We keep getting asked for a flange bearing unit by people who build conveyors for food plants. Their shafts often sit right at the edge of the frame, or just past it, so all three bolts have to be on one side. The shaft is 25 mm g6. The frame holes are for M10 bolts, tightened to 25 Nm: two 41.3 mm apart on a line 46 mm from the shaft's axis, and a third on the centre line 28.6 mm further out. Keep it within 135 mm long, 80 mm wide and 50 mm out from the frame, and under 300 g, because fitters hold it up with one hand. It should also take our stock 62 x 6 mm rear shaft seal and our 55 mm snap-in front cap, which has a 56 mm bead.

Belts run both ways at up to 300 rpm. Reckon on 1.5 kN across the shaft and 500 N along it for 15,000 hours, with jams that pull 5 kN across it in any direction. Welded frames can be 1.5 degrees out. Everything gets hosed down daily with hot water and detergent, and it sees anything from -20 to 80 °C. Nobody will grease it. It mustn't rust or give food a place to lodge, and if a piece ever breaks off, the people on the line must be able to spot it.

We'd sell about 20,000 a year and need to make them for under €12 each. Remember what we are: a bearing maker with a small moulding shop. Our mould tools open straight, with no slides, and final assembly is two people at a bench.

**Design reasoning**

**What the bracket has to resist**

The bolts all lie to one side, so a pull across the bracket also twists it. The bolts' common centre is 55.5 mm from the shaft, and a 5 kN jam gives 5 kN × 55.5 mm = 278 Nm about it. Shared among the three bolts, that puts about 5.4 kN on each near one, or up to 5.6 kN on one of them if the pull is slanted. Thrust of 500 N acts 46 mm from the near bolts and bends the plate with 23 Nm. The frame may end short of the shaft, so I can't count on it to back the bearing.

**Steel inside, plastic outside**

The bearing rings, balls and bolt sleeves must be steel and come to about 0.17 kg. That leaves 0.13 kg for the housing: 16 cm³ of stainless steel, or about 80 cm³ of glass-filled plastic. The housing needs nearly 60 cm³, so a stainless casting of this shape would weigh about 450 g by itself. It would also strain the €12.

I choose PBT with 30% glass, in blue, a colour that food rarely has. Glass-filled nylon is as strong, but it swells in water, and the bearing's seat depends on a fit of only 0.15% of its diameter.

**A bearing that finds the shaft's line**

A plain ball bearing in a rigid bore takes only a fraction of a degree. The outer ring is therefore a 52 mm sphere, 15 mm wide, which swivels in a spherical seat. The seat is cut to 51.92 mm, so friction holds the ring where the shaft has set it.

A split housing would make assembly easy, but it adds a second moulding, screws and bench time. Instead, two slots 19 mm wide and 54.4 mm across open to the rear. The insert goes in edgewise and is swung through 90 degrees. The slots lie square to the bracket, which leaves the seat whole where the plate presses the boss onto the insert.

Plastic grows more than steel. At about 40 millionths per degree of difference, the 0.08 mm grip is gone after 38 degrees, at about 60 °C, and hot washing goes beyond that. A 2.5 mm stop ball in the outer ring stands 0.9 mm out into one slot, so a loose ring can creep only about 19 degrees before the ball meets the slot's edge. At -20 °C the grip roughly doubles, to 0.16 mm. The grip takes up a third of the balls' 0.025 mm play at room temperature, and about two thirds, or 0.017 mm, in the cold. The normal clearance group allows bearings with less play than that, so the smallest play allowed, or the grip, has to be changed before release.

**Balls and rings for 15,000 hours**

Nine 7.938 mm balls run on a 39 mm pitch circle. Their dynamic rating is 1.3 × 59.9 × 9^(2/3) × 7.938^1.8 × 0.85 for stainless, or 11.9 kN. With 500 N of thrust, the 1.5 kN load counts as 0.56 × 1.5 + 1.55 × 0.5 = 1.6 kN. Life is then (11.9 / 1.615)³ = 400 million turns, or 22,000 hours at 300 rpm. The static rating is 14 × 9 × 7.938² × 0.8 = 6.35 kN, above the jam load.

The rings are 440C at 58 HRC. Ordinary bearing steel would rust, and 304 can't be hardened enough. A riveted cage of 0.6 mm 304 strip keeps the balls apart.

**Holding a shaft that reverses**

An eccentric collar tightens in one direction and can work loose in the other. Two M6 x 0.75 cup point screws, 120 degrees apart, hold both ways. At 4 Nm each presses with about 4 / (0.2 × 0.006) = 3.3 kN. With the reaction of the bore, friction of 0.15 at three places holds about 1.5 kN along the shaft. The screws sit 36.5 mm from the frame, 2.5 mm beyond the housing's front, where a straight key reaches them.

**Keeping water out and grease in**

A 0.3 mm stainless shield closes each side and takes the force of the jets. A nitrile lip bonded to it presses on the inner ring with 0.4 mm of stretch a side, and a second lip outside it comes within 0.2 mm of the ring. The bearing gets 1.5 ml of food grade grease for life. A blank pad on the boss leaves a place for a nipple, should a regreasable version be wanted.

**Bolts that stay tight in plastic**

An M10 bolt at 25 Nm clamps with about 25 / (0.2 × 0.010) = 12.5 kN. Under a 20 mm washer that is 56 MPa on bare plastic, which would creep until the bolt was loose. Stainless sleeves as long as the plate is thick, 12.3 mm, take the clamp instead. The 5.6 kN side force presses a near sleeve on the plastic with 5,600 / (13.5 × 12.3) = 34 MPa.

**Coring a thick plate without slides**

Moulded solid, a 12.3 mm plate would cool about (12.3 / 4.5)² = 7.5 times as slowly as a 4.5 mm wall, and it would sink. I core the plate, boss and rib from the rear, so the plate's front stays closed and the tool opens straight. The plate keeps a 4.5 mm face, a 3.5 mm rim and 3.2 mm webs, with 4.2 mm webs from the near sleeves to the boss. Eighteen reliefs 2.4 mm wide part the boss into a seat wall and an outer wall. A 6.5 mm rib stiffens the corner between boss and plate against thrust.

**Making the pieces**

- **Housing:** injection moulded round its sleeves. A spherical seat would lock a straight core in place, so the bore is moulded at 48.6 mm and the seat turned afterwards, together with the cap's groove.
- **Sleeves:** turned from cold-drawn tube, alike at both ends so that they can't be loaded the wrong way up.
- **Rings:** forged as blanks, turned, drilled, hardened and ground. All holes and threads are cut while the steel is soft.
- **Cage halves and shields:** pressed from strip, with one thickness throughout. The lips are moulded onto the shields.
- **Bought:** balls, stop ball, rivets and set screws.

**Order of assembly**

1. Push the inner ring to one side of the outer, feed in nine balls, centre the ring and spread the balls.
2. Rivet the cage halves round them, then wash and grease.
3. Fit both shields with their lips and roll the rims into their grooves. Press in the stop ball.
4. Pass the insert edgewise through the housing's slots, with the stop ball in one of them, and swing it square.
5. Start the set screws, with their tips 1.1 mm clear of the bore.
6. Pack the unit with its rear seal and front cap.

**Check against the brief**

- **Shaft and bolt pattern:** met. The bore is 25 H7, the holes are at 46 and 74.6 mm, and the sleeves' bores are 10.7 mm. At 25 Nm the sleeves' ends see about 290 MPa, which calls for cold-drawn tube. Greased bolts clamp harder at the same torque, so the sleeves' margin is to be tested.
- **Size:** met as drawn, at 120.1 mm long, 69 mm wide and 41.5 mm out from the frame. The thicker walls and the cap still have to fit; the cap has 8.5 mm beyond the inner ring's end.
- **Mass:** met only as drawn, at about 265 g without the rear seal and the front cap. These two, and the thicker walls and the cover that are called for below, still have to fit under the 300 g.
- **Rear seal and front cap:** met for size, with a recess 62 mm across and 6.5 mm deep, and a 55 mm recess with a 56 mm groove. Draft narrows both by about 0.1 mm at the floor, so the fit is to be tested.
- **Misalignment of 1.5 degrees:** met; the seat allows 2 degrees each way. That is for the bearing alone: at 1.5 degrees the shaft runs about 0.5 mm off the rear seal's centre, and whether its lip can follow has to be checked.
- **Running both ways:** met; the screws' grip doesn't depend on direction.
- **15,000 hours:** met by calculation for the balls and rings. Grease and lip life are to be tested under daily hosing with hot water and detergent.
- **Steady 1.5 kN and 500 N on the housing:** creep is to be tested. By the jam estimate below, 1.5 kN alone keeps about 24 MPa on the worst corner, with a peak of about 39 MPa, so the thicker plate has to be worked out for creep at 80 °C as well. I would not go much beyond 2 kN for a lasting load, and even that isn't shown yet.
- **5 kN jam:** the balls and rings meet it by their static rating where the seat backs the outer ring; a pull toward a loading slot, where part of the ring is unbacked, is to be tested. A pull toward the set screws can drive their points deeper into the shaft, so their grip after a jam is to be tested. So is the housing; I estimate about 80 MPa averaged over its worst corner when overhung, with a local peak at about the strength of 130 MPa. Weld lines behind the sleeves and the 1.3 to 1.7 mm wall behind the loading slots are the places to watch. That peak leaves no margin, and at 80 °C PBT keeps only about half its strength, so the plate and the boss's walls must be thickened. By how much has to be worked out for a hot jam, within what the plate's cover, the rear seal and the front cap leave of the 35 g under the mass limit. Thicker boss walls also squeeze the outer ring harder, so the balls' play at -20 °C has to be worked out again with them. A jam can also slide the unit within its bolt clearance, since friction holds only about 1.9 kN per bolt. How far that moves the shaft, and whether the bolts stay tight, has to be worked out.
- **-20 to 80 °C:** missed in the cold for bearings with the least play, until that play or the seat's grip is changed. The rest is to be tested, for the seat's grip, the lips and the PBT itself, which long contact with hot water can weaken. At 80 °C the ring is about 0.045 mm loose in its seat and only the stop ball limits its creep, so the wear on the seat and the slot's edge must be worked out before release.
- **No rust:** stainless steel, plastic and rubber throughout as drawn, and any steel in the stock rear seal must be stainless too; the hardened rings are to be tested in the customers' detergent.
- **No place for food to lodge:** missed in part. The frame shuts the plate's pockets and the rear seal covers the boss's reliefs. Where the unit overhangs or runs without that seal they are open and must be washed out, as must the front recess and the set screws' sockets without the cap. Each unit is therefore sold with its rear seal and front cap, the cap lipped where a shaft runs through. A blue cover sealed into the plate's back must still shut its pockets, which costs a second moulding and bench time. The cover's seat would cut into webs that a jam already strains to their limit, so it has to be worked out together with the thicker plate.
- **Visible fragments:** met for the housing and the nitrile lips, which are blue; missed for the small steel pieces. The rear seal and the cap, once fitted, keep loose steel in, and are to be supplied in blue themselves.
- **€12 at 20,000 a year:** not costed, which must be done before release. The one-piece moulded housing, moulded-in sleeves and bought balls serve it; the plate's cover, and the rear seal and cap with each unit, add to the cost.
- **Straight tools and a two-person bench:** met for the housing's tool, since the seat and the cap's groove are turned afterwards. The time at the bench is to be tested.

The narrow reliefs need slender steel blades in the mould, and some wall junctions are still thick. First shots must be checked for bent blades and sink.

**A housing too weak for a hot jam, and open at the back**

The model that follows still has the thin walls and the open pockets. The rear seal and the cap are stock parts, and aren't drawn; whether both can be had in blue, and the cap with a lip, is still to be settled. All of this holds up its release: a broken housing lets a turning shaft drop, and what lodges or comes loose can end up in food.

design.py (build123d, millimetres) builds the pieces and their assembly, and ends with product, the parts list, where each made piece names the folder of its shop programs.

FILE: design.py
"""Three-bolt flange bracket bearing unit, size 205: a sealed stainless insert in a plastic housing."""
from math import acos, asin, cos, degrees, radians, sin, sqrt, tan

from build123d import *


# Housing: z rises from the mounting face, along the shaft
BOSS_D, BOSS_DRAFT = 69, 1
BOSS_H, SEAT_Z = 34, 21.5  # mounting face to the front and to the ball centres
BOSS_TAPER = BOSS_H * tan(radians(BOSS_DRAFT))
PLATE_W, PLATE_T, PLATE_DRAFT = 63, 12.3, 1.5
TIP_R, CORNER_R, TAPER = 11, 9, 35
EDGE_R, ROOT_R, BLEND_R = 1, 2, 0.8
PAIR_X, PAIR_GAP, TIP_STEP = 46, 41.3, 28.6  # three-bolt bracket 205, for M10
TIP_X = PAIR_X + TIP_STEP
BOLTS = [(-PAIR_X, PAIR_GAP / 2), (-PAIR_X, -PAIR_GAP / 2), (-TIP_X, 0)]
RIB_W, RIB_START, RIB_END, RIB_DRAFT = 6.5, 32.7, 52, 1.5
RIB_SUNK = 2  # it starts this far inside the plate
PANEL_X, PANEL_L, PANEL_W = 56.7, 22, 6  # type panel
MARK_AT, MARK_D, MARK_DEPTH, MARK_DRAFT = (-32.5, -25), 7.5, 0.4, 30  # round mould mark
PAD_ANGLE, PAD_W, PAD_TOP, PAD_H = 45, 13, 27, 0.4  # blank pad: this version is greased for life and has no nipple
CAP_D, CAP_CHAMFER, CAP_BLEND = 55, 1.5, 3  # seat for a cap
SNAP_D, SNAP_W, SNAP_Z = 56, 1.4, 30.2  # groove for the cap's bead
SEAT_GRIP = 0.08  # the seat is this much under the insert's sphere, and holds it by friction
CORED_D, CORE_DRAFT = 48.6, 0.6  # the seat as moulded, before it is bored
REAR_D, REAR_DEPTH, REAR_R = 62, 6.5, 0.5
REAR_LEAD, REAR_ANGLE = 1, 20  # the seal's lead-in
THROAT_D, THROAT_Z, THROAT_ANGLE = 53, 11, 19  # the seat's wall runs back to the recess; a cone in it guides the insert's nose into the seat
SLOT_D, SLOT_W, SLOT_R, SLOT_PAST = 54.4, 19, 1, 2  # two loading slots, which end just past the ball centres
SLOT_ANGLE = 90  # square to the bracket, so that the seat is whole where the plate presses the boss onto the insert

# Coring, all from the rear: an unbroken rim shuts the plate's pockets against the machine's frame
SKIN, WALL, RIM, WEB = 4.5, 4, 3.5, 3.2  # the plate's face, the wall round each sleeve, the plate's rim and its webs
STRUT_W, BRACE_X = 4.2, 60  # the web from each near sleeve to the boss, and where its slanted one aims, beyond the rib's toe
BOSS_WALL = 3  # round the rear recess, and between the boss's reliefs
POCKET_DRAFT, POCKET_CORNER, POCKET_BLEND = 1, 1.2, 0.8
RELIEF_W = 2.4  # narrow reliefs core the boss and the rib
RELIEFS, RELIEF_CIRCLE, RELIEF_TOP = 18, 59.4, 29.2  # those round the seat

# Bolt sleeve of cold-drawn tube, moulded in, either way up; its M10 bolt takes 25 Nm
SLEEVE_D, SLEEVE_BORE, SLEEVE_CHAMFER = 13.5, 10.7, 0.3
BAND_D, BAND_W, BAND_RAMP = 14, 4, 0.3  # a band of the tube is left round its middle, and keys it in the plastic

# Insert, size 205, with the bore and sphere of ISO 9628: z is measured from the ball centres
SPHERE_D, OUTER_W, OUTER_BORE = 52, 15, 44
MOUTH_D, OUTER_CHAMFER = 46.2, 0.3
GROOVE_D, GROOVE_Z, GROOVE_W = 46.7, 5.7, 1.4  # takes the shield's rim
BORE, SHOULDER_D, INNER_L = 25, 34, 27.5  # bore 25 H7, for a g6 shaft
BORE_CHAMFER, NOSE_CHAMFER = 0.7, 0.6
HEEL_CHAMFER, HEEL_LEAD = 0.5, 0.9  # lead-in for the rear lip
FACE = OUTER_W / 2
NOSE = INNER_L - FACE
BALLS, BALL_D, PITCH_D = 9, 7.938, 39  # 5/16 inch balls
RACE_R, PLAY = 0.52 * BALL_D, 0.025  # groove radius, and radial play in the normal group of ISO 9628; the seat's grip takes up a third of it
RACE_OFFSET = RACE_R - BALL_D / 2 - PLAY / 4  # a groove's centre from the pitch circle
BALL_PLACES = PolarLocations(PITCH_D / 2, BALLS).locations

# Stop ball: stands out of the outer ring into a loading slot, and keeps the ring from creeping round when heat loosens the seat
STOP_D, STOP_PROUD, STOP_ANGLE = 2.5, 0.9, 9  # it lies this many degrees behind the crown, clear of the raceway
STOP_HOLE, STOP_POINT = 2.48, 118  # reamed; the soft ball is pressed down onto the drill's cone
STOP_R = SPHERE_D / 2 + STOP_PROUD - STOP_D / 2
STOP_CONE = STOP_HOLE / 2 / tan(radians(STOP_POINT / 2))
STOP_FLOOR = STOP_D / 2 / sin(radians(STOP_POINT / 2)) - STOP_CONE  # from the ball's centre to where the cone begins
STOP_PLACE = Rot(0, 0, SLOT_ANGLE) * Rot(0, 90 + STOP_ANGLE, 0) * Pos(0, 0, STOP_R)

# Set screws, M6 x 0.75 x 6 in the form of ISO 4029, backed off as delivered
SCREW_D, SCREW_PITCH, SCREW_L = 6, 0.75, 6
SCREW_Z, SCREW_TOP, SCREW_ANGLES = 15, 19.6, (87, -33)
SCREW_KEY, POINT_CHAMFER, CUP_D, CUP_DEPTH = 3, 1, 3, 0.9
SINK_D = 6.8  # the tapped holes are countersunk, so that no burr meets the front lip

# Riveted ribbon cage
CAGE_T, CAGE_W, POCKET_R, FOOT_R = 0.6, 3.8, BALL_D / 2 + 0.15, 0.6
RIVET_D, RIVET_HOLE, RIVET_HEAD_D, RIVET_HEAD_H = 1.2, 1.3, 2.1, 0.7
RIVET_PLACES = PolarLocations(PITCH_D / 2, BALLS, start_angle=180 / BALLS).locations

# Shield, with its lip bonded on
SHIELD_BORE, CROWN_D, CHANNEL_D, SHIELD_Z, BEAD_R = 35.6, 40.6, 42.4, 7.4, 0.8
SHIELD_T, SHIELD_BEND = 0.3, 0.6
RIM_D, RIM_H = 45.9, 3.2  # the rim before it is rolled
BEAD_GRIP = 0.02  # the rim is spread into its groove
LIP_D, LIP_Z, LIP_TIP = 33.2, 5.6, 0.5  # the sealing lip leans inward and is stretched over the shoulder
WIPER_D, WIPER_Z, WIPER_TIP = 34.4, 7.4, 0.8  # the outer lip just clears the shoulder and turns jets away
FORK_D, FORK_Z, HEEL_D, HEEL_Z = 35.8, 6.5, 38, 6.2  # where the lips part, and the sealing lip's root

STANDING, HANGING = (Align.CENTER, Align.CENTER, Align.MIN), (Align.CENTER, Align.CENTER, Align.MAX)


def plate_outline():
    apex = TIP_X + TIP_R / sin(radians(TAPER))
    corner = apex - PLATE_W / 2 / tan(radians(TAPER))
    with BuildSketch() as outline:
        Polygon((0, PLATE_W / 2), (-corner, PLATE_W / 2), (-apex, 0), (-corner, -PLATE_W / 2), (0, -PLATE_W / 2), align=None)
        fillet(outline.vertices().group_by(Axis.X)[1], CORNER_R)
        fillet(outline.vertices().group_by(Axis.X)[0], TIP_R)
    return outline.sketch


def rib():
    """The gusset between boss and plate."""
    base = PLATE_T - RIB_SUNK
    toe = RIB_END + RIB_SUNK * (RIB_END - RIB_START) / (BOSS_H - PLATE_T)
    with BuildPart() as gusset:
        with BuildSketch(Plane.XY.offset(base)):
            Rectangle(TIP_X, RIB_W, align=(Align.MAX, Align.CENTER))
        extrude(amount=BOSS_H, taper=RIB_DRAFT)
        with BuildSketch(Plane.XZ):
            Polygon((-toe, base), (-RIB_START, base), (-RIB_START, BOSS_H), align=None)
        extrude(amount=RIB_W, both=True, mode=Mode.INTERSECT)
        fillet(gusset.edges().sort_by(SortBy.LENGTH)[-2:], EDGE_R)
        with Locations((-(RIB_START + toe) / 2, 0, base)):  # a patch of the plate, for the root's blend
            Box(toe - RIB_START + 2, RIB_W + 2, RIB_SUNK, align=STANDING)
        fillet(gusset.faces().filter_by(Plane.XY).sort_by(Axis.Z)[-1].inner_wires()[0].edges(), BLEND_R)
    return gusset.part


def nipple_pad():
    with BuildPart() as pad:
        with BuildSketch(Plane.YZ) as outline:
            Trapezoid(PAD_W, PAD_TOP, 90 - BOSS_DRAFT, align=(Align.CENTER, Align.MIN))
            fillet(outline.vertices().group_by(Axis.Y)[-1], PAD_W / 2 - 1)
        extrude(amount=BOSS_D)
        Cone(BOSS_D / 2 + PAD_H, BOSS_D / 2 + PAD_H - BOSS_TAPER, BOSS_H, align=STANDING, mode=Mode.INTERSECT)
    return Rot(0, 0, PAD_ANGLE) * pad.part


def loading_slots():
    with BuildPart() as slots:
        with BuildSketch(Plane.XY.offset(REAR_DEPTH)) as outline:
            Circle(SLOT_D / 2)
            Rectangle(BOSS_D, SLOT_W, rotation=SLOT_ANGLE, mode=Mode.INTERSECT)
            fillet(outline.vertices(), SLOT_R)
        extrude(amount=SEAT_Z + SLOT_PAST - REAR_DEPTH, taper=CORE_DRAFT)
        fillet(slots.edges().group_by(Axis.Z)[-1], BLEND_R)
    return slots.part


def plate_pockets():
    """Twin webs run under the rib to the tip; three more fan out from each near sleeve, and the pockets lie between them."""
    near = Vector(BOLTS[0])
    with BuildPart() as pockets:
        with BuildSketch():
            add(plate_outline())
            offset(amount=-RIM)
            with Locations((0, RELIEF_W / 2 + WEB)):
                Rectangle(TIP_X, PLATE_W, align=(Align.MAX, Align.MIN), mode=Mode.INTERSECT)
            Circle(REAR_D / 2 + BOSS_WALL, mode=Mode.SUBTRACT)
            with Locations(*BOLTS):
                Circle(SLEEVE_D / 2 + WALL, mode=Mode.SUBTRACT)
            for far, width in (((0, 0), STRUT_W), (BOLTS[1], WEB), ((-BRACE_X, 0), WEB)):
                SlotCenterPoint((near + far) / 2, near, width, mode=Mode.SUBTRACT)
            offset(amount=-POCKET_CORNER)  # in and out again rounds the corners
            offset(amount=POCKET_CORNER)
        extrude(amount=PLATE_T - SKIN, taper=POCKET_DRAFT)
        fillet(pockets.edges().group_by(Axis.Z)[-1], POCKET_BLEND)
        mirror(about=Plane.XZ)
    return pockets.part


def rib_reliefs():
    """Two reliefs between the twin webs; their floor follows the plate's face and the rib's back, one wall beneath."""
    with BuildPart() as reliefs:
        with BuildSketch():
            for start, end in ((BOSS_D / 2, PAIR_X - WEB / 2), (PAIR_X + WEB / 2, TIP_X - SLEEVE_D / 2 - WALL)):
                with Locations((-(start + end) / 2, 0)):
                    SlotOverall(end - start, RELIEF_W)
        extrude(amount=BOSS_H, taper=CORE_DRAFT)
        with BuildSketch(Plane.XZ):
            Polygon((-TIP_X, PLATE_T), (-RIB_END, PLATE_T), (-RIB_START, BOSS_H), (-TIP_X, BOSS_H), align=None)
            offset(amount=SKIN)
        extrude(amount=RIB_W, both=True, mode=Mode.SUBTRACT)
    return reliefs.part


def boss_reliefs():
    """A ring of reliefs between the seat and the outside, open to the rear recess."""
    sweep = 360 / RELIEFS - degrees((BOSS_WALL + RELIEF_W) / (RELIEF_CIRCLE / 2))
    with BuildPart() as relief:
        with BuildSketch(Plane.XY.offset(REAR_DEPTH - REAR_R)):
            SlotArc(Edge.make_circle(RELIEF_CIRCLE / 2, start_angle=-sweep / 2, end_angle=sweep / 2), RELIEF_W)
        extrude(amount=RELIEF_TOP - REAR_DEPTH + REAR_R, dir=(0, 0, 1), taper=CORE_DRAFT)
        fillet(relief.edges().group_by(Axis.Z)[-1], BLEND_R)
    return PolarLocations(0, RELIEFS) * relief.part


def sleeve_body():
    """A sleeve before it is bored: the room that it takes in the housing."""
    band = (PLATE_T - BAND_W) / 2
    with BuildPart() as body:
        with BuildSketch(Plane.XZ):
            Polygon((0, 0), (SLEEVE_D / 2, 0), (SLEEVE_D / 2, band - BAND_RAMP), (BAND_D / 2, band), (BAND_D / 2, PLATE_T / 2), (0, PLATE_T / 2), align=None)
        revolve(axis=Axis.Z)
        mirror(about=Plane.XY.offset(PLATE_T / 2))
    return body.part


def make_housing(bored=True):
    """Not bored, it is the mould's room: the seat still has its stock, and the sleeves have yet to be stood in it."""
    lean, ledge = tan(radians(CORE_DRAFT)), SEAT_Z + FACE
    neck = THROAT_Z + (THROAT_D - CORED_D) / 2 / tan(radians(THROAT_ANGLE))
    with BuildPart() as housing:
        extrude(plate_outline(), PLATE_T, taper=PLATE_DRAFT)
        fillet(housing.edges().group_by(Axis.Z)[-1], EDGE_R)
        Cone(BOSS_D / 2, BOSS_D / 2 - BOSS_TAPER, BOSS_H, align=STANDING)
        fillet(housing.edges().group_by(Axis.Z)[-1], EDGE_R)
        fillet(housing.edges().filter_by_position(Axis.Z, PLATE_T - 0.01, PLATE_T + 0.01).sort_by(SortBy.LENGTH)[-1], ROOT_R)
        add([rib(), nipple_pad()])
        with BuildSketch(Plane.XZ) as bore:  # rear recess, throat, cored seat and cap seat
            Polygon((0, 0), (REAR_D / 2 + REAR_LEAD * tan(radians(REAR_ANGLE)), 0), (REAR_D / 2, REAR_LEAD), (REAR_D / 2 - (REAR_DEPTH - REAR_LEAD) * lean, REAR_DEPTH),
                    (THROAT_D / 2 + (THROAT_Z - REAR_DEPTH) * lean, REAR_DEPTH),
                    (THROAT_D / 2, THROAT_Z), (CORED_D / 2, neck), (CORED_D / 2 - (ledge - neck) * lean, ledge),
                    (CAP_D / 2 - (BOSS_H - CAP_CHAMFER - ledge) * lean, ledge), (CAP_D / 2, BOSS_H - CAP_CHAMFER), (CAP_D / 2 + CAP_CHAMFER, BOSS_H), (0, BOSS_H), align=None)
            fillet(bore.vertices().group_by(Axis.Y)[2].sort_by(Axis.X)[-1], REAR_R)
        revolve(axis=Axis.Z, mode=Mode.SUBTRACT)
        fillet(housing.faces().filter_by(Plane.XY).sort_by(Axis.Z)[-1].inner_wires()[0].edges(), CAP_BLEND)
        add([loading_slots(), plate_pockets(), rib_reliefs(), *boss_reliefs()], mode=Mode.SUBTRACT)
        with BuildSketch(Plane.XY.offset(PLATE_T)):
            with Locations((-PANEL_X, 0)):
                SlotOverall(PANEL_L, PANEL_W, rotation=90)
            with Locations(MARK_AT):
                Circle(MARK_D / 2)
        extrude(amount=-MARK_DEPTH, taper=MARK_DRAFT, mode=Mode.SUBTRACT)
        if bored:
            with Locations(*BOLTS):
                add(sleeve_body(), mode=Mode.SUBTRACT)
            with Locations((0, 0, SEAT_Z)):
                Sphere((SPHERE_D - SEAT_GRIP) / 2, mode=Mode.SUBTRACT)
            with Locations((0, 0, SNAP_Z)):
                Cylinder(SNAP_D / 2, SNAP_W, align=STANDING, mode=Mode.SUBTRACT)
    return housing.part


def make_sleeve():
    with BuildPart() as sleeve:
        add(sleeve_body())
        Hole(SLEEVE_BORE / 2)
        chamfer(sleeve.edges().filter_by(GeomType.CIRCLE).group_by(SortBy.RADIUS)[0], SLEEVE_CHAMFER)
    return sleeve.part


def make_outer_ring():
    with BuildPart() as ring:
        with BuildSketch(Plane.XZ) as section:
            Circle(SPHERE_D / 2)
            with Locations((OUTER_BORE / 2, 0)):
                Rectangle(SPHERE_D, OUTER_W, align=(Align.MIN, Align.CENTER), mode=Mode.INTERSECT)
            chamfer(section.vertices().group_by(Axis.X)[1], OUTER_CHAMFER)
            with Locations((PITCH_D / 2 - RACE_OFFSET, 0)):
                Circle(RACE_R, mode=Mode.SUBTRACT)
            for side in (1, -1):  # shield grooves
                with Locations((0, side * (GROOVE_Z + GROOVE_W / 2))):
                    Rectangle(GROOVE_D, GROOVE_W, mode=Mode.SUBTRACT)
                with Locations((0, side * FACE)):
                    Rectangle(MOUTH_D, GROOVE_W, mode=Mode.SUBTRACT)
        revolve(axis=Axis.Z)
        with Locations(STOP_PLACE * Pos(0, 0, -STOP_FLOOR)):  # the stop ball's hole
            Cylinder(STOP_HOLE / 2, STOP_D, align=STANDING, mode=Mode.SUBTRACT)
            Cone(0, STOP_HOLE / 2, STOP_CONE, align=HANGING, mode=Mode.SUBTRACT)
    return ring.part


def screw_place(angle, radius=SCREW_TOP):
    return Rot(0, 0, angle) * Pos(radius, 0, SCREW_Z) * Rot(0, 90, 0)


def make_inner_ring():
    with BuildPart() as ring:
        with BuildSketch(Plane.XZ) as section:
            with Locations((BORE / 2, -FACE)):
                Rectangle((SHOULDER_D - BORE) / 2, INNER_L, align=Align.MIN)
            chamfer(section.vertices().group_by(Axis.X)[0], BORE_CHAMFER)
            chamfer(section.vertices().group_by(Axis.X)[-1].sort_by(Axis.Y)[-1], NOSE_CHAMFER)
            chamfer(section.vertices().group_by(Axis.X)[-1].sort_by(Axis.Y)[0], HEEL_CHAMFER, HEEL_LEAD)
            with Locations((PITCH_D / 2 + RACE_OFFSET, 0)):
                Circle(RACE_R, mode=Mode.SUBTRACT)
        revolve(axis=Axis.Z)
        with Locations(*[screw_place(angle, SHOULDER_D / 2) for angle in SCREW_ANGLES]):
            CounterSinkHole(SCREW_D / 2, SINK_D / 2, depth=BORE / 2, counter_sink_angle=90)  # M6 x 0.75
    return ring.part


def pocket(lift):
    """The room under one of the cage's pockets, up to the face that lies lift above the strip's underside."""
    dome, foot = POCKET_R + lift, FOOT_R + CAGE_T - lift
    reach = sqrt((dome + foot) ** 2 - (lift + foot) ** 2)
    blend = Vector(reach, lift + foot) * (dome / (dome + foot))
    with BuildPart() as room:
        with BuildSketch(Plane.XZ):
            with BuildLine():
                RadiusArc((0, dome), blend, dome)
                RadiusArc(blend, (reach, lift), -foot)
                Polyline((reach, lift), (0, lift), (0, dome))
            make_face()
        revolve(axis=Axis.Z)
    return room.part


def make_cage_half():
    with BuildPart() as cage:
        Cylinder(PITCH_D, CAGE_T, align=STANDING)
        with Locations(*BALL_PLACES):
            add(pocket(CAGE_T))
            add(pocket(0), mode=Mode.SUBTRACT)
        with BuildSketch():
            Circle((PITCH_D + CAGE_W) / 2)
            Circle((PITCH_D - CAGE_W) / 2, mode=Mode.SUBTRACT)
        extrude(amount=BALL_D, mode=Mode.INTERSECT)
        with Locations(*RIVET_PLACES):
            Hole(RIVET_HOLE / 2)
    return cage.part


def make_shield(rolled=True):
    """Its rim is drawn straight, and rolled into the outer ring's groove after fitting."""
    top, floor = SHIELD_Z - SHIELD_T / 2, GROOVE_Z + SHIELD_T / 2
    dish = [(SHIELD_BORE / 2, top), (CROWN_D / 2, top), (CHANNEL_D / 2, floor)]
    bead, rim = (GROOVE_D + BEAD_GRIP) / 2 - BEAD_R, (RIM_D - SHIELD_T) / 2
    with BuildPart() as shield:
        with BuildSketch(Plane.XZ):
            with BuildLine():
                if rolled:
                    FilletPolyline(*dish, (bead, floor), radius=SHIELD_BEND)
                    CenterArc((bead, GROOVE_Z + BEAD_R), BEAD_R - SHIELD_T / 2, -90, 270)
                else:
                    FilletPolyline(*dish, (rim, floor), (rim, GROOVE_Z + RIM_H), radius=SHIELD_BEND)
            trace(line_width=SHIELD_T)
        revolve(axis=Axis.Z)
    return shield.part


def make_seal_lip():
    top, back = SHIELD_Z - SHIELD_T / 2, CROWN_D / 2 - SHIELD_T
    with BuildPart() as lip:
        with BuildSketch(Plane.XZ):
            Polygon((SHIELD_BORE / 2, top), (WIPER_D / 2, WIPER_Z), (WIPER_D / 2, WIPER_Z - WIPER_TIP), (FORK_D / 2, FORK_Z), (LIP_D / 2, LIP_Z),
                    (LIP_D / 2 + LIP_TIP, LIP_Z - LIP_TIP), (HEEL_D / 2, HEEL_Z), (back, HEEL_Z), (back, top), align=None)
        revolve(axis=Axis.Z)
        add(make_shield(), mode=Mode.SUBTRACT)
    return lip.part


def make_ball():
    with BuildPart() as ball:
        Sphere(BALL_D / 2)
    return ball.part


def make_rivet():
    with BuildPart() as rivet:
        with BuildSketch(Plane.XZ):
            with BuildLine():
                head = SagittaArc((0, RIVET_HEAD_H), (RIVET_HEAD_D / 2, 0), RIVET_HEAD_H / 4)
                Polyline(head @ 1, (RIVET_D / 2, 0), (RIVET_D / 2, -CAGE_T), (0, -CAGE_T), head @ 0)
            make_face()
        revolve(axis=Axis.Z)
        mirror(about=Plane.XY.offset(-CAGE_T))
    return rivet.part


def make_stop_ball():
    with BuildPart() as ball:
        Sphere(STOP_D / 2)
    return ball.part


def make_set_screw():
    with BuildPart() as screw:
        Cylinder(SCREW_D / 2, SCREW_L, align=HANGING)
        chamfer(screw.edges().group_by(Axis.Z)[-1], SCREW_PITCH / 2)
        chamfer(screw.edges().group_by(Axis.Z)[0], POINT_CHAMFER)
        with BuildSketch():
            RegularPolygon(SCREW_KEY / 2, 6, major_radius=False)
        extrude(amount=-SCREW_KEY, mode=Mode.SUBTRACT)
        with Locations((0, 0, -SCREW_L)):  # cup point
            Cone(CUP_D / 2, 0, CUP_DEPTH, align=STANDING, mode=Mode.SUBTRACT)
    return screw.part


if __name__ == "__main__":
    mount = Pos(0, 0, BOSS_D / 2) * Rot(90, 0, 0)
    insert = mount * Pos(0, 0, SEAT_Z)
    sides = [insert, insert * Rot(180, 0, 0)]
    screws = [insert * screw_place(angle) for angle in SCREW_ANGLES]
    sleeve, ball, cage_half, rivet = make_sleeve(), make_ball(), make_cage_half(), make_rivet()
    shield, seal_lip, set_screw = make_shield(), make_seal_lip(), make_set_screw()
    assembly = Compound(children=[
        mount * make_housing(),  # Housing-1
        *[mount * Pos(x, y) * sleeve for x, y in BOLTS],  # Sleeve
        insert * make_outer_ring(),  # Outer ring-1
        insert * STOP_PLACE * make_stop_ball(),  # Stop ball-1
        insert * make_inner_ring(),  # Inner ring-1
        *[insert * place * ball for place in BALL_PLACES],  # Ball
        *[side * cage_half for side in sides],  # Cage half
        *[insert * place * Pos(0, 0, CAGE_T) * rivet for place in RIVET_PLACES],  # Rivet
        *[side * shield for side in sides],  # Shield
        *[side * seal_lip for side in sides],  # Seal lip
        *[place * set_screw for place in screws],  # Set screw
    ])

    centre, front, rear = list(insert.position), [0, -1, 0], [0, 1, 0]
    outward = [[cos(radians(angle)), 0, sin(radians(angle))] for angle in SCREW_ANGLES]
    balls = range(1, BALLS + 1)
    sleeves = [f"Sleeve-{n}" for n in (1, 2, 3)]
    rivets = [f"Rivet-{n}" for n in balls]
    feed = sorted(balls, key=lambda n: -min(n - 1, BALLS + 1 - n))  # the ball that goes farthest round is fed first
    cage_ratio, ball_ratio = (1 - BALL_D / PITCH_D) / 2, (BALL_D / PITCH_D - PITCH_D / BALL_D) / 2
    along, across = ([cos(radians(angle)), 0, sin(radians(angle))] for angle in (SLOT_ANGLE, SLOT_ANGLE + 90))
    seat = (SPHERE_D - SEAT_GRIP) / 2
    flank = SLOT_W / 2 - (SEAT_Z + STOP_PLACE.position.Z - REAR_DEPTH) * tan(radians(CORE_DRAFT))
    girth = acos((seat**2 + STOP_R**2 - (STOP_D / 2) ** 2) / (2 * seat * STOP_R))  # half the stop ball, as an angle on the seat
    creep = degrees(asin(sin(asin(flank / seat) - girth) / cos(radians(STOP_ANGLE))))  # how far a loose outer ring turns before that ball meets the slot's edge
    product = {
        "name": "Three-bolt flange bracket bearing unit 205",
        "yearly": 20000,
        "pieces": {
            "Housing": {"folder": "housing", "material": "PBT-GF30", "finish": "#2c46a0 plastic"},
            "Sleeve": {"folder": "sleeve", "material": "stainless steel 304", "finish": "stainless steel"},
            "Outer ring": {"folder": "outer_ring", "material": "stainless steel 440C", "finish": "stainless steel"},
            "Inner ring": {"folder": "inner_ring", "material": "stainless steel 440C", "finish": "stainless steel"},
            "Cage half": {"folder": "cage_half", "material": "stainless steel 304", "finish": "stainless steel"},
            "Shield": {"folder": "shield", "material": "stainless steel 304", "finish": "stainless steel", "set": True},
            "Seal lip": {"folder": "seal_lip", "material": "rubber NBR", "finish": "#2c46a0 rubber"},
            "Ball": {"bought": f"BALL {BALL_D}", "material": "stainless steel 440C", "finish": "stainless steel"},
            "Rivet": {"bought": f"RIVET {RIVET_D}x{2 * CAGE_T}", "material": "stainless steel 304", "finish": "stainless steel"},  # named as set, by its grip; it comes 2.5 long
            "Stop ball": {"bought": f"BALL {STOP_D}", "material": "stainless steel 304", "finish": "stainless steel"},
            "Set screw": {"bought": "cup point socket set screw ISO 4029, M6 x 0.75, 6 long, A2", "material": "stainless steel 304", "finish": "stainless steel", "grams": 1,
                          "threads": [{"male": True, "d": SCREW_D, "pitch": SCREW_PITCH, "from": [0, 0, 0], "to": [0, 0, -SCREW_L]}]},
        },
        "bodies": {
            "housing": ["Housing-1", *sleeves],
            "outer ring": ["Outer ring-1", "Stop ball-1", "Shield-1", "Shield-2", "Seal lip-1", "Seal lip-2"],
            "inner ring": ["Inner ring-1"],
            "cage": ["Cage half-1", "Cage half-2", *rivets],
            **{f"ball {n}": [f"Ball-{n}"] for n in balls},
            **{f"screw {n}": [f"Set screw-{n}"] for n in (1, 2)},
        },
        "joins": [
            *[["Housing-1", sleeve, "overmould"] for sleeve in sleeves],
            ["Stop ball-1", "Outer ring-1", "press"],
            *[[f"Shield-{n}", "Outer ring-1", "crimp"] for n in (1, 2)],  # the rim is rolled into its groove
            *[[f"Seal lip-{n}", f"Shield-{n}", "overmould"] for n in (1, 2)],
        ],
        "joints": [
            {"name": "align", "type": "ball", "on": "housing", "moves": "outer ring", "at": centre, "axis": front, "holds_by": ["Housing-1", "Outer ring-1"],
             "range": {"tilt": [-2, 2], "lean": [-2, 2], "turn": [-creep, creep]}},
            {"name": "shaft", "type": "hinge", "on": "outer ring", "moves": "inner ring", "at": centre, "axis": front},
            {"name": "cage", "type": "hinge", "on": "outer ring", "moves": "cage", "at": centre, "axis": front},
            *[{"name": f"ball {n}", "type": "hinge", "on": "cage", "moves": f"ball {n}", "at": list((insert * place).position), "axis": front} for n, place in zip(balls, BALL_PLACES)],
            # the machine's shaft stops each screw; the range ends where its point would be 0.4 deep in the shaft
            *[{"name": f"lock {n}", "type": "screw", "on": "inner ring", "moves": f"screw {n}", "at": list(place.position), "axis": way, "pitch": SCREW_PITCH, "range": [-720, 1800], "comes_out": True}
              for n, place, way in zip((1, 2), screws, outward)],
        ],
        "stops": [{"joint": "align.turn", "at": end, "between": ["Stop ball-1", "Housing-1"]} for end in (-creep, creep)],
        "couples": [
            {"follows": "cage", "drive": "shaft", "ratio": cage_ratio, "between": ["Ball-1", "Inner ring-1"], "friction": True, "planet": True},
            *[{"follows": f"ball {n}", "drive": "shaft", "ratio": ball_ratio, "between": [f"Ball-{n}", "Inner ring-1"], "friction": True, "planet": True} for n in balls],
        ],
        "order": [
            # each lip is vulcanised onto its shield in the mould
            *[{"group": f"seal {n}", "steps": [{"put": [f"Shield-{n}"]}, {"put": [f"Seal lip-{n}"], "from": way, "travel": 5}]} for n, way in ((1, rear), (2, front))],
            {"group": "insert", "steps": [
                {"put": ["Outer ring-1"]},
                {"put": ["Inner ring-1"], "from": front, "travel": 20},
                # all nine balls are fed in at the wide side before the ring is centred and they are spread
                *[{"put": [f"Ball-{n}"], "turn": {"at": centre, "axis": rear, "angle": ((n - 1) * 360 / BALLS + 180) % 360 - 180},
                   "aside": {"Inner ring-1": [-4, 0, 0]}, "path": [[-2, 0, 0], [0, 15, 0]]} for n in feed],
                {"put": ["Cage half-1"], "from": front, "travel": 25},
                {"put": ["Cage half-2"], "from": rear, "travel": 15},
                {"put": rivets, "from": rear, "travel": 15},  # their second heads are upset in place, and the bearing is then greased
                {"put": ["@seal 1"], "from": front, "travel": 20},  # a thin fitting sleeve carries its lip over the tapped holes
                {"put": ["@seal 2"], "from": rear, "travel": 10},
                {"put": ["Stop ball-1"], "from": list((insert * STOP_PLACE).z_axis.direction), "travel": 5},
            ]},
            {"put": sleeves},
            {"put": ["Housing-1"], "from": front, "travel": 15},  # it is moulded round the sleeves
            # edgewise through the loading slots, where the throat's cone leads its nose aside, then swung into the seat
            {"put": ["@insert"], "turn": {"at": centre, "axis": along, "angle": -90}, "path": [list(4 * Vector(rear) - 1.1 * Vector(across)), [0, 45, 0]]},
            *[{"put": [f"Set screw-{n}"], "from": way, "travel": 5} for n, way in zip((1, 2), outward)],
        ],
        "show": [
            {"move": {"align.tilt": 2}, "seconds": 0.6},
            {"move": {"align.tilt": -2}, "seconds": 0.8},
            {"move": {"align.tilt": 0}, "seconds": 0.6},
            {"move": {"lock 1": -540, "lock 2": -540}, "seconds": 1},
            {"move": {"shaft": 1080}, "seconds": 3, "steady": True},
        ],
        "carries": [{"on": ["Inner ring-1"], "newtons": 6300}],  # the insert's static rating; the plastic housing limits a lasting load to about a third of it
        "fills": [{"in": "Outer ring-1", "of": "food grade grease", "litres": 0.0015}],
        "stands": False,
        "mounted": sleeves,
        "part_of": "conveyor",
        "spec": {
            "size": [TIP_X + TIP_R + BOSS_D / 2, SEAT_Z + NOSE, BOSS_D],
            "grams": 265,
            "mates": [["Inner ring-1", "bearing 6205"], ["Housing-1", "three-bolt bracket 205"], ["Housing-1", f"holes {PAIR_GAP}"]],  # only the bore is a 6205's: it takes that shaft seat
            "work": [{"drive": "shaft", "by": "motor", "out": "cage", "travel": 360 * cage_ratio}],
            "loads": [
                *[{"on": "Inner ring-1", "newtons": newtons, "way": way, "at": centre} for newtons, way in ((9100, [0, 0, -1]), (11100, [1, 0, 0]), (2800, front))],
                *[{"joint": f"lock {n}", "newton_metres": 4} for n in (1, 2)],
            ],
        },
    }
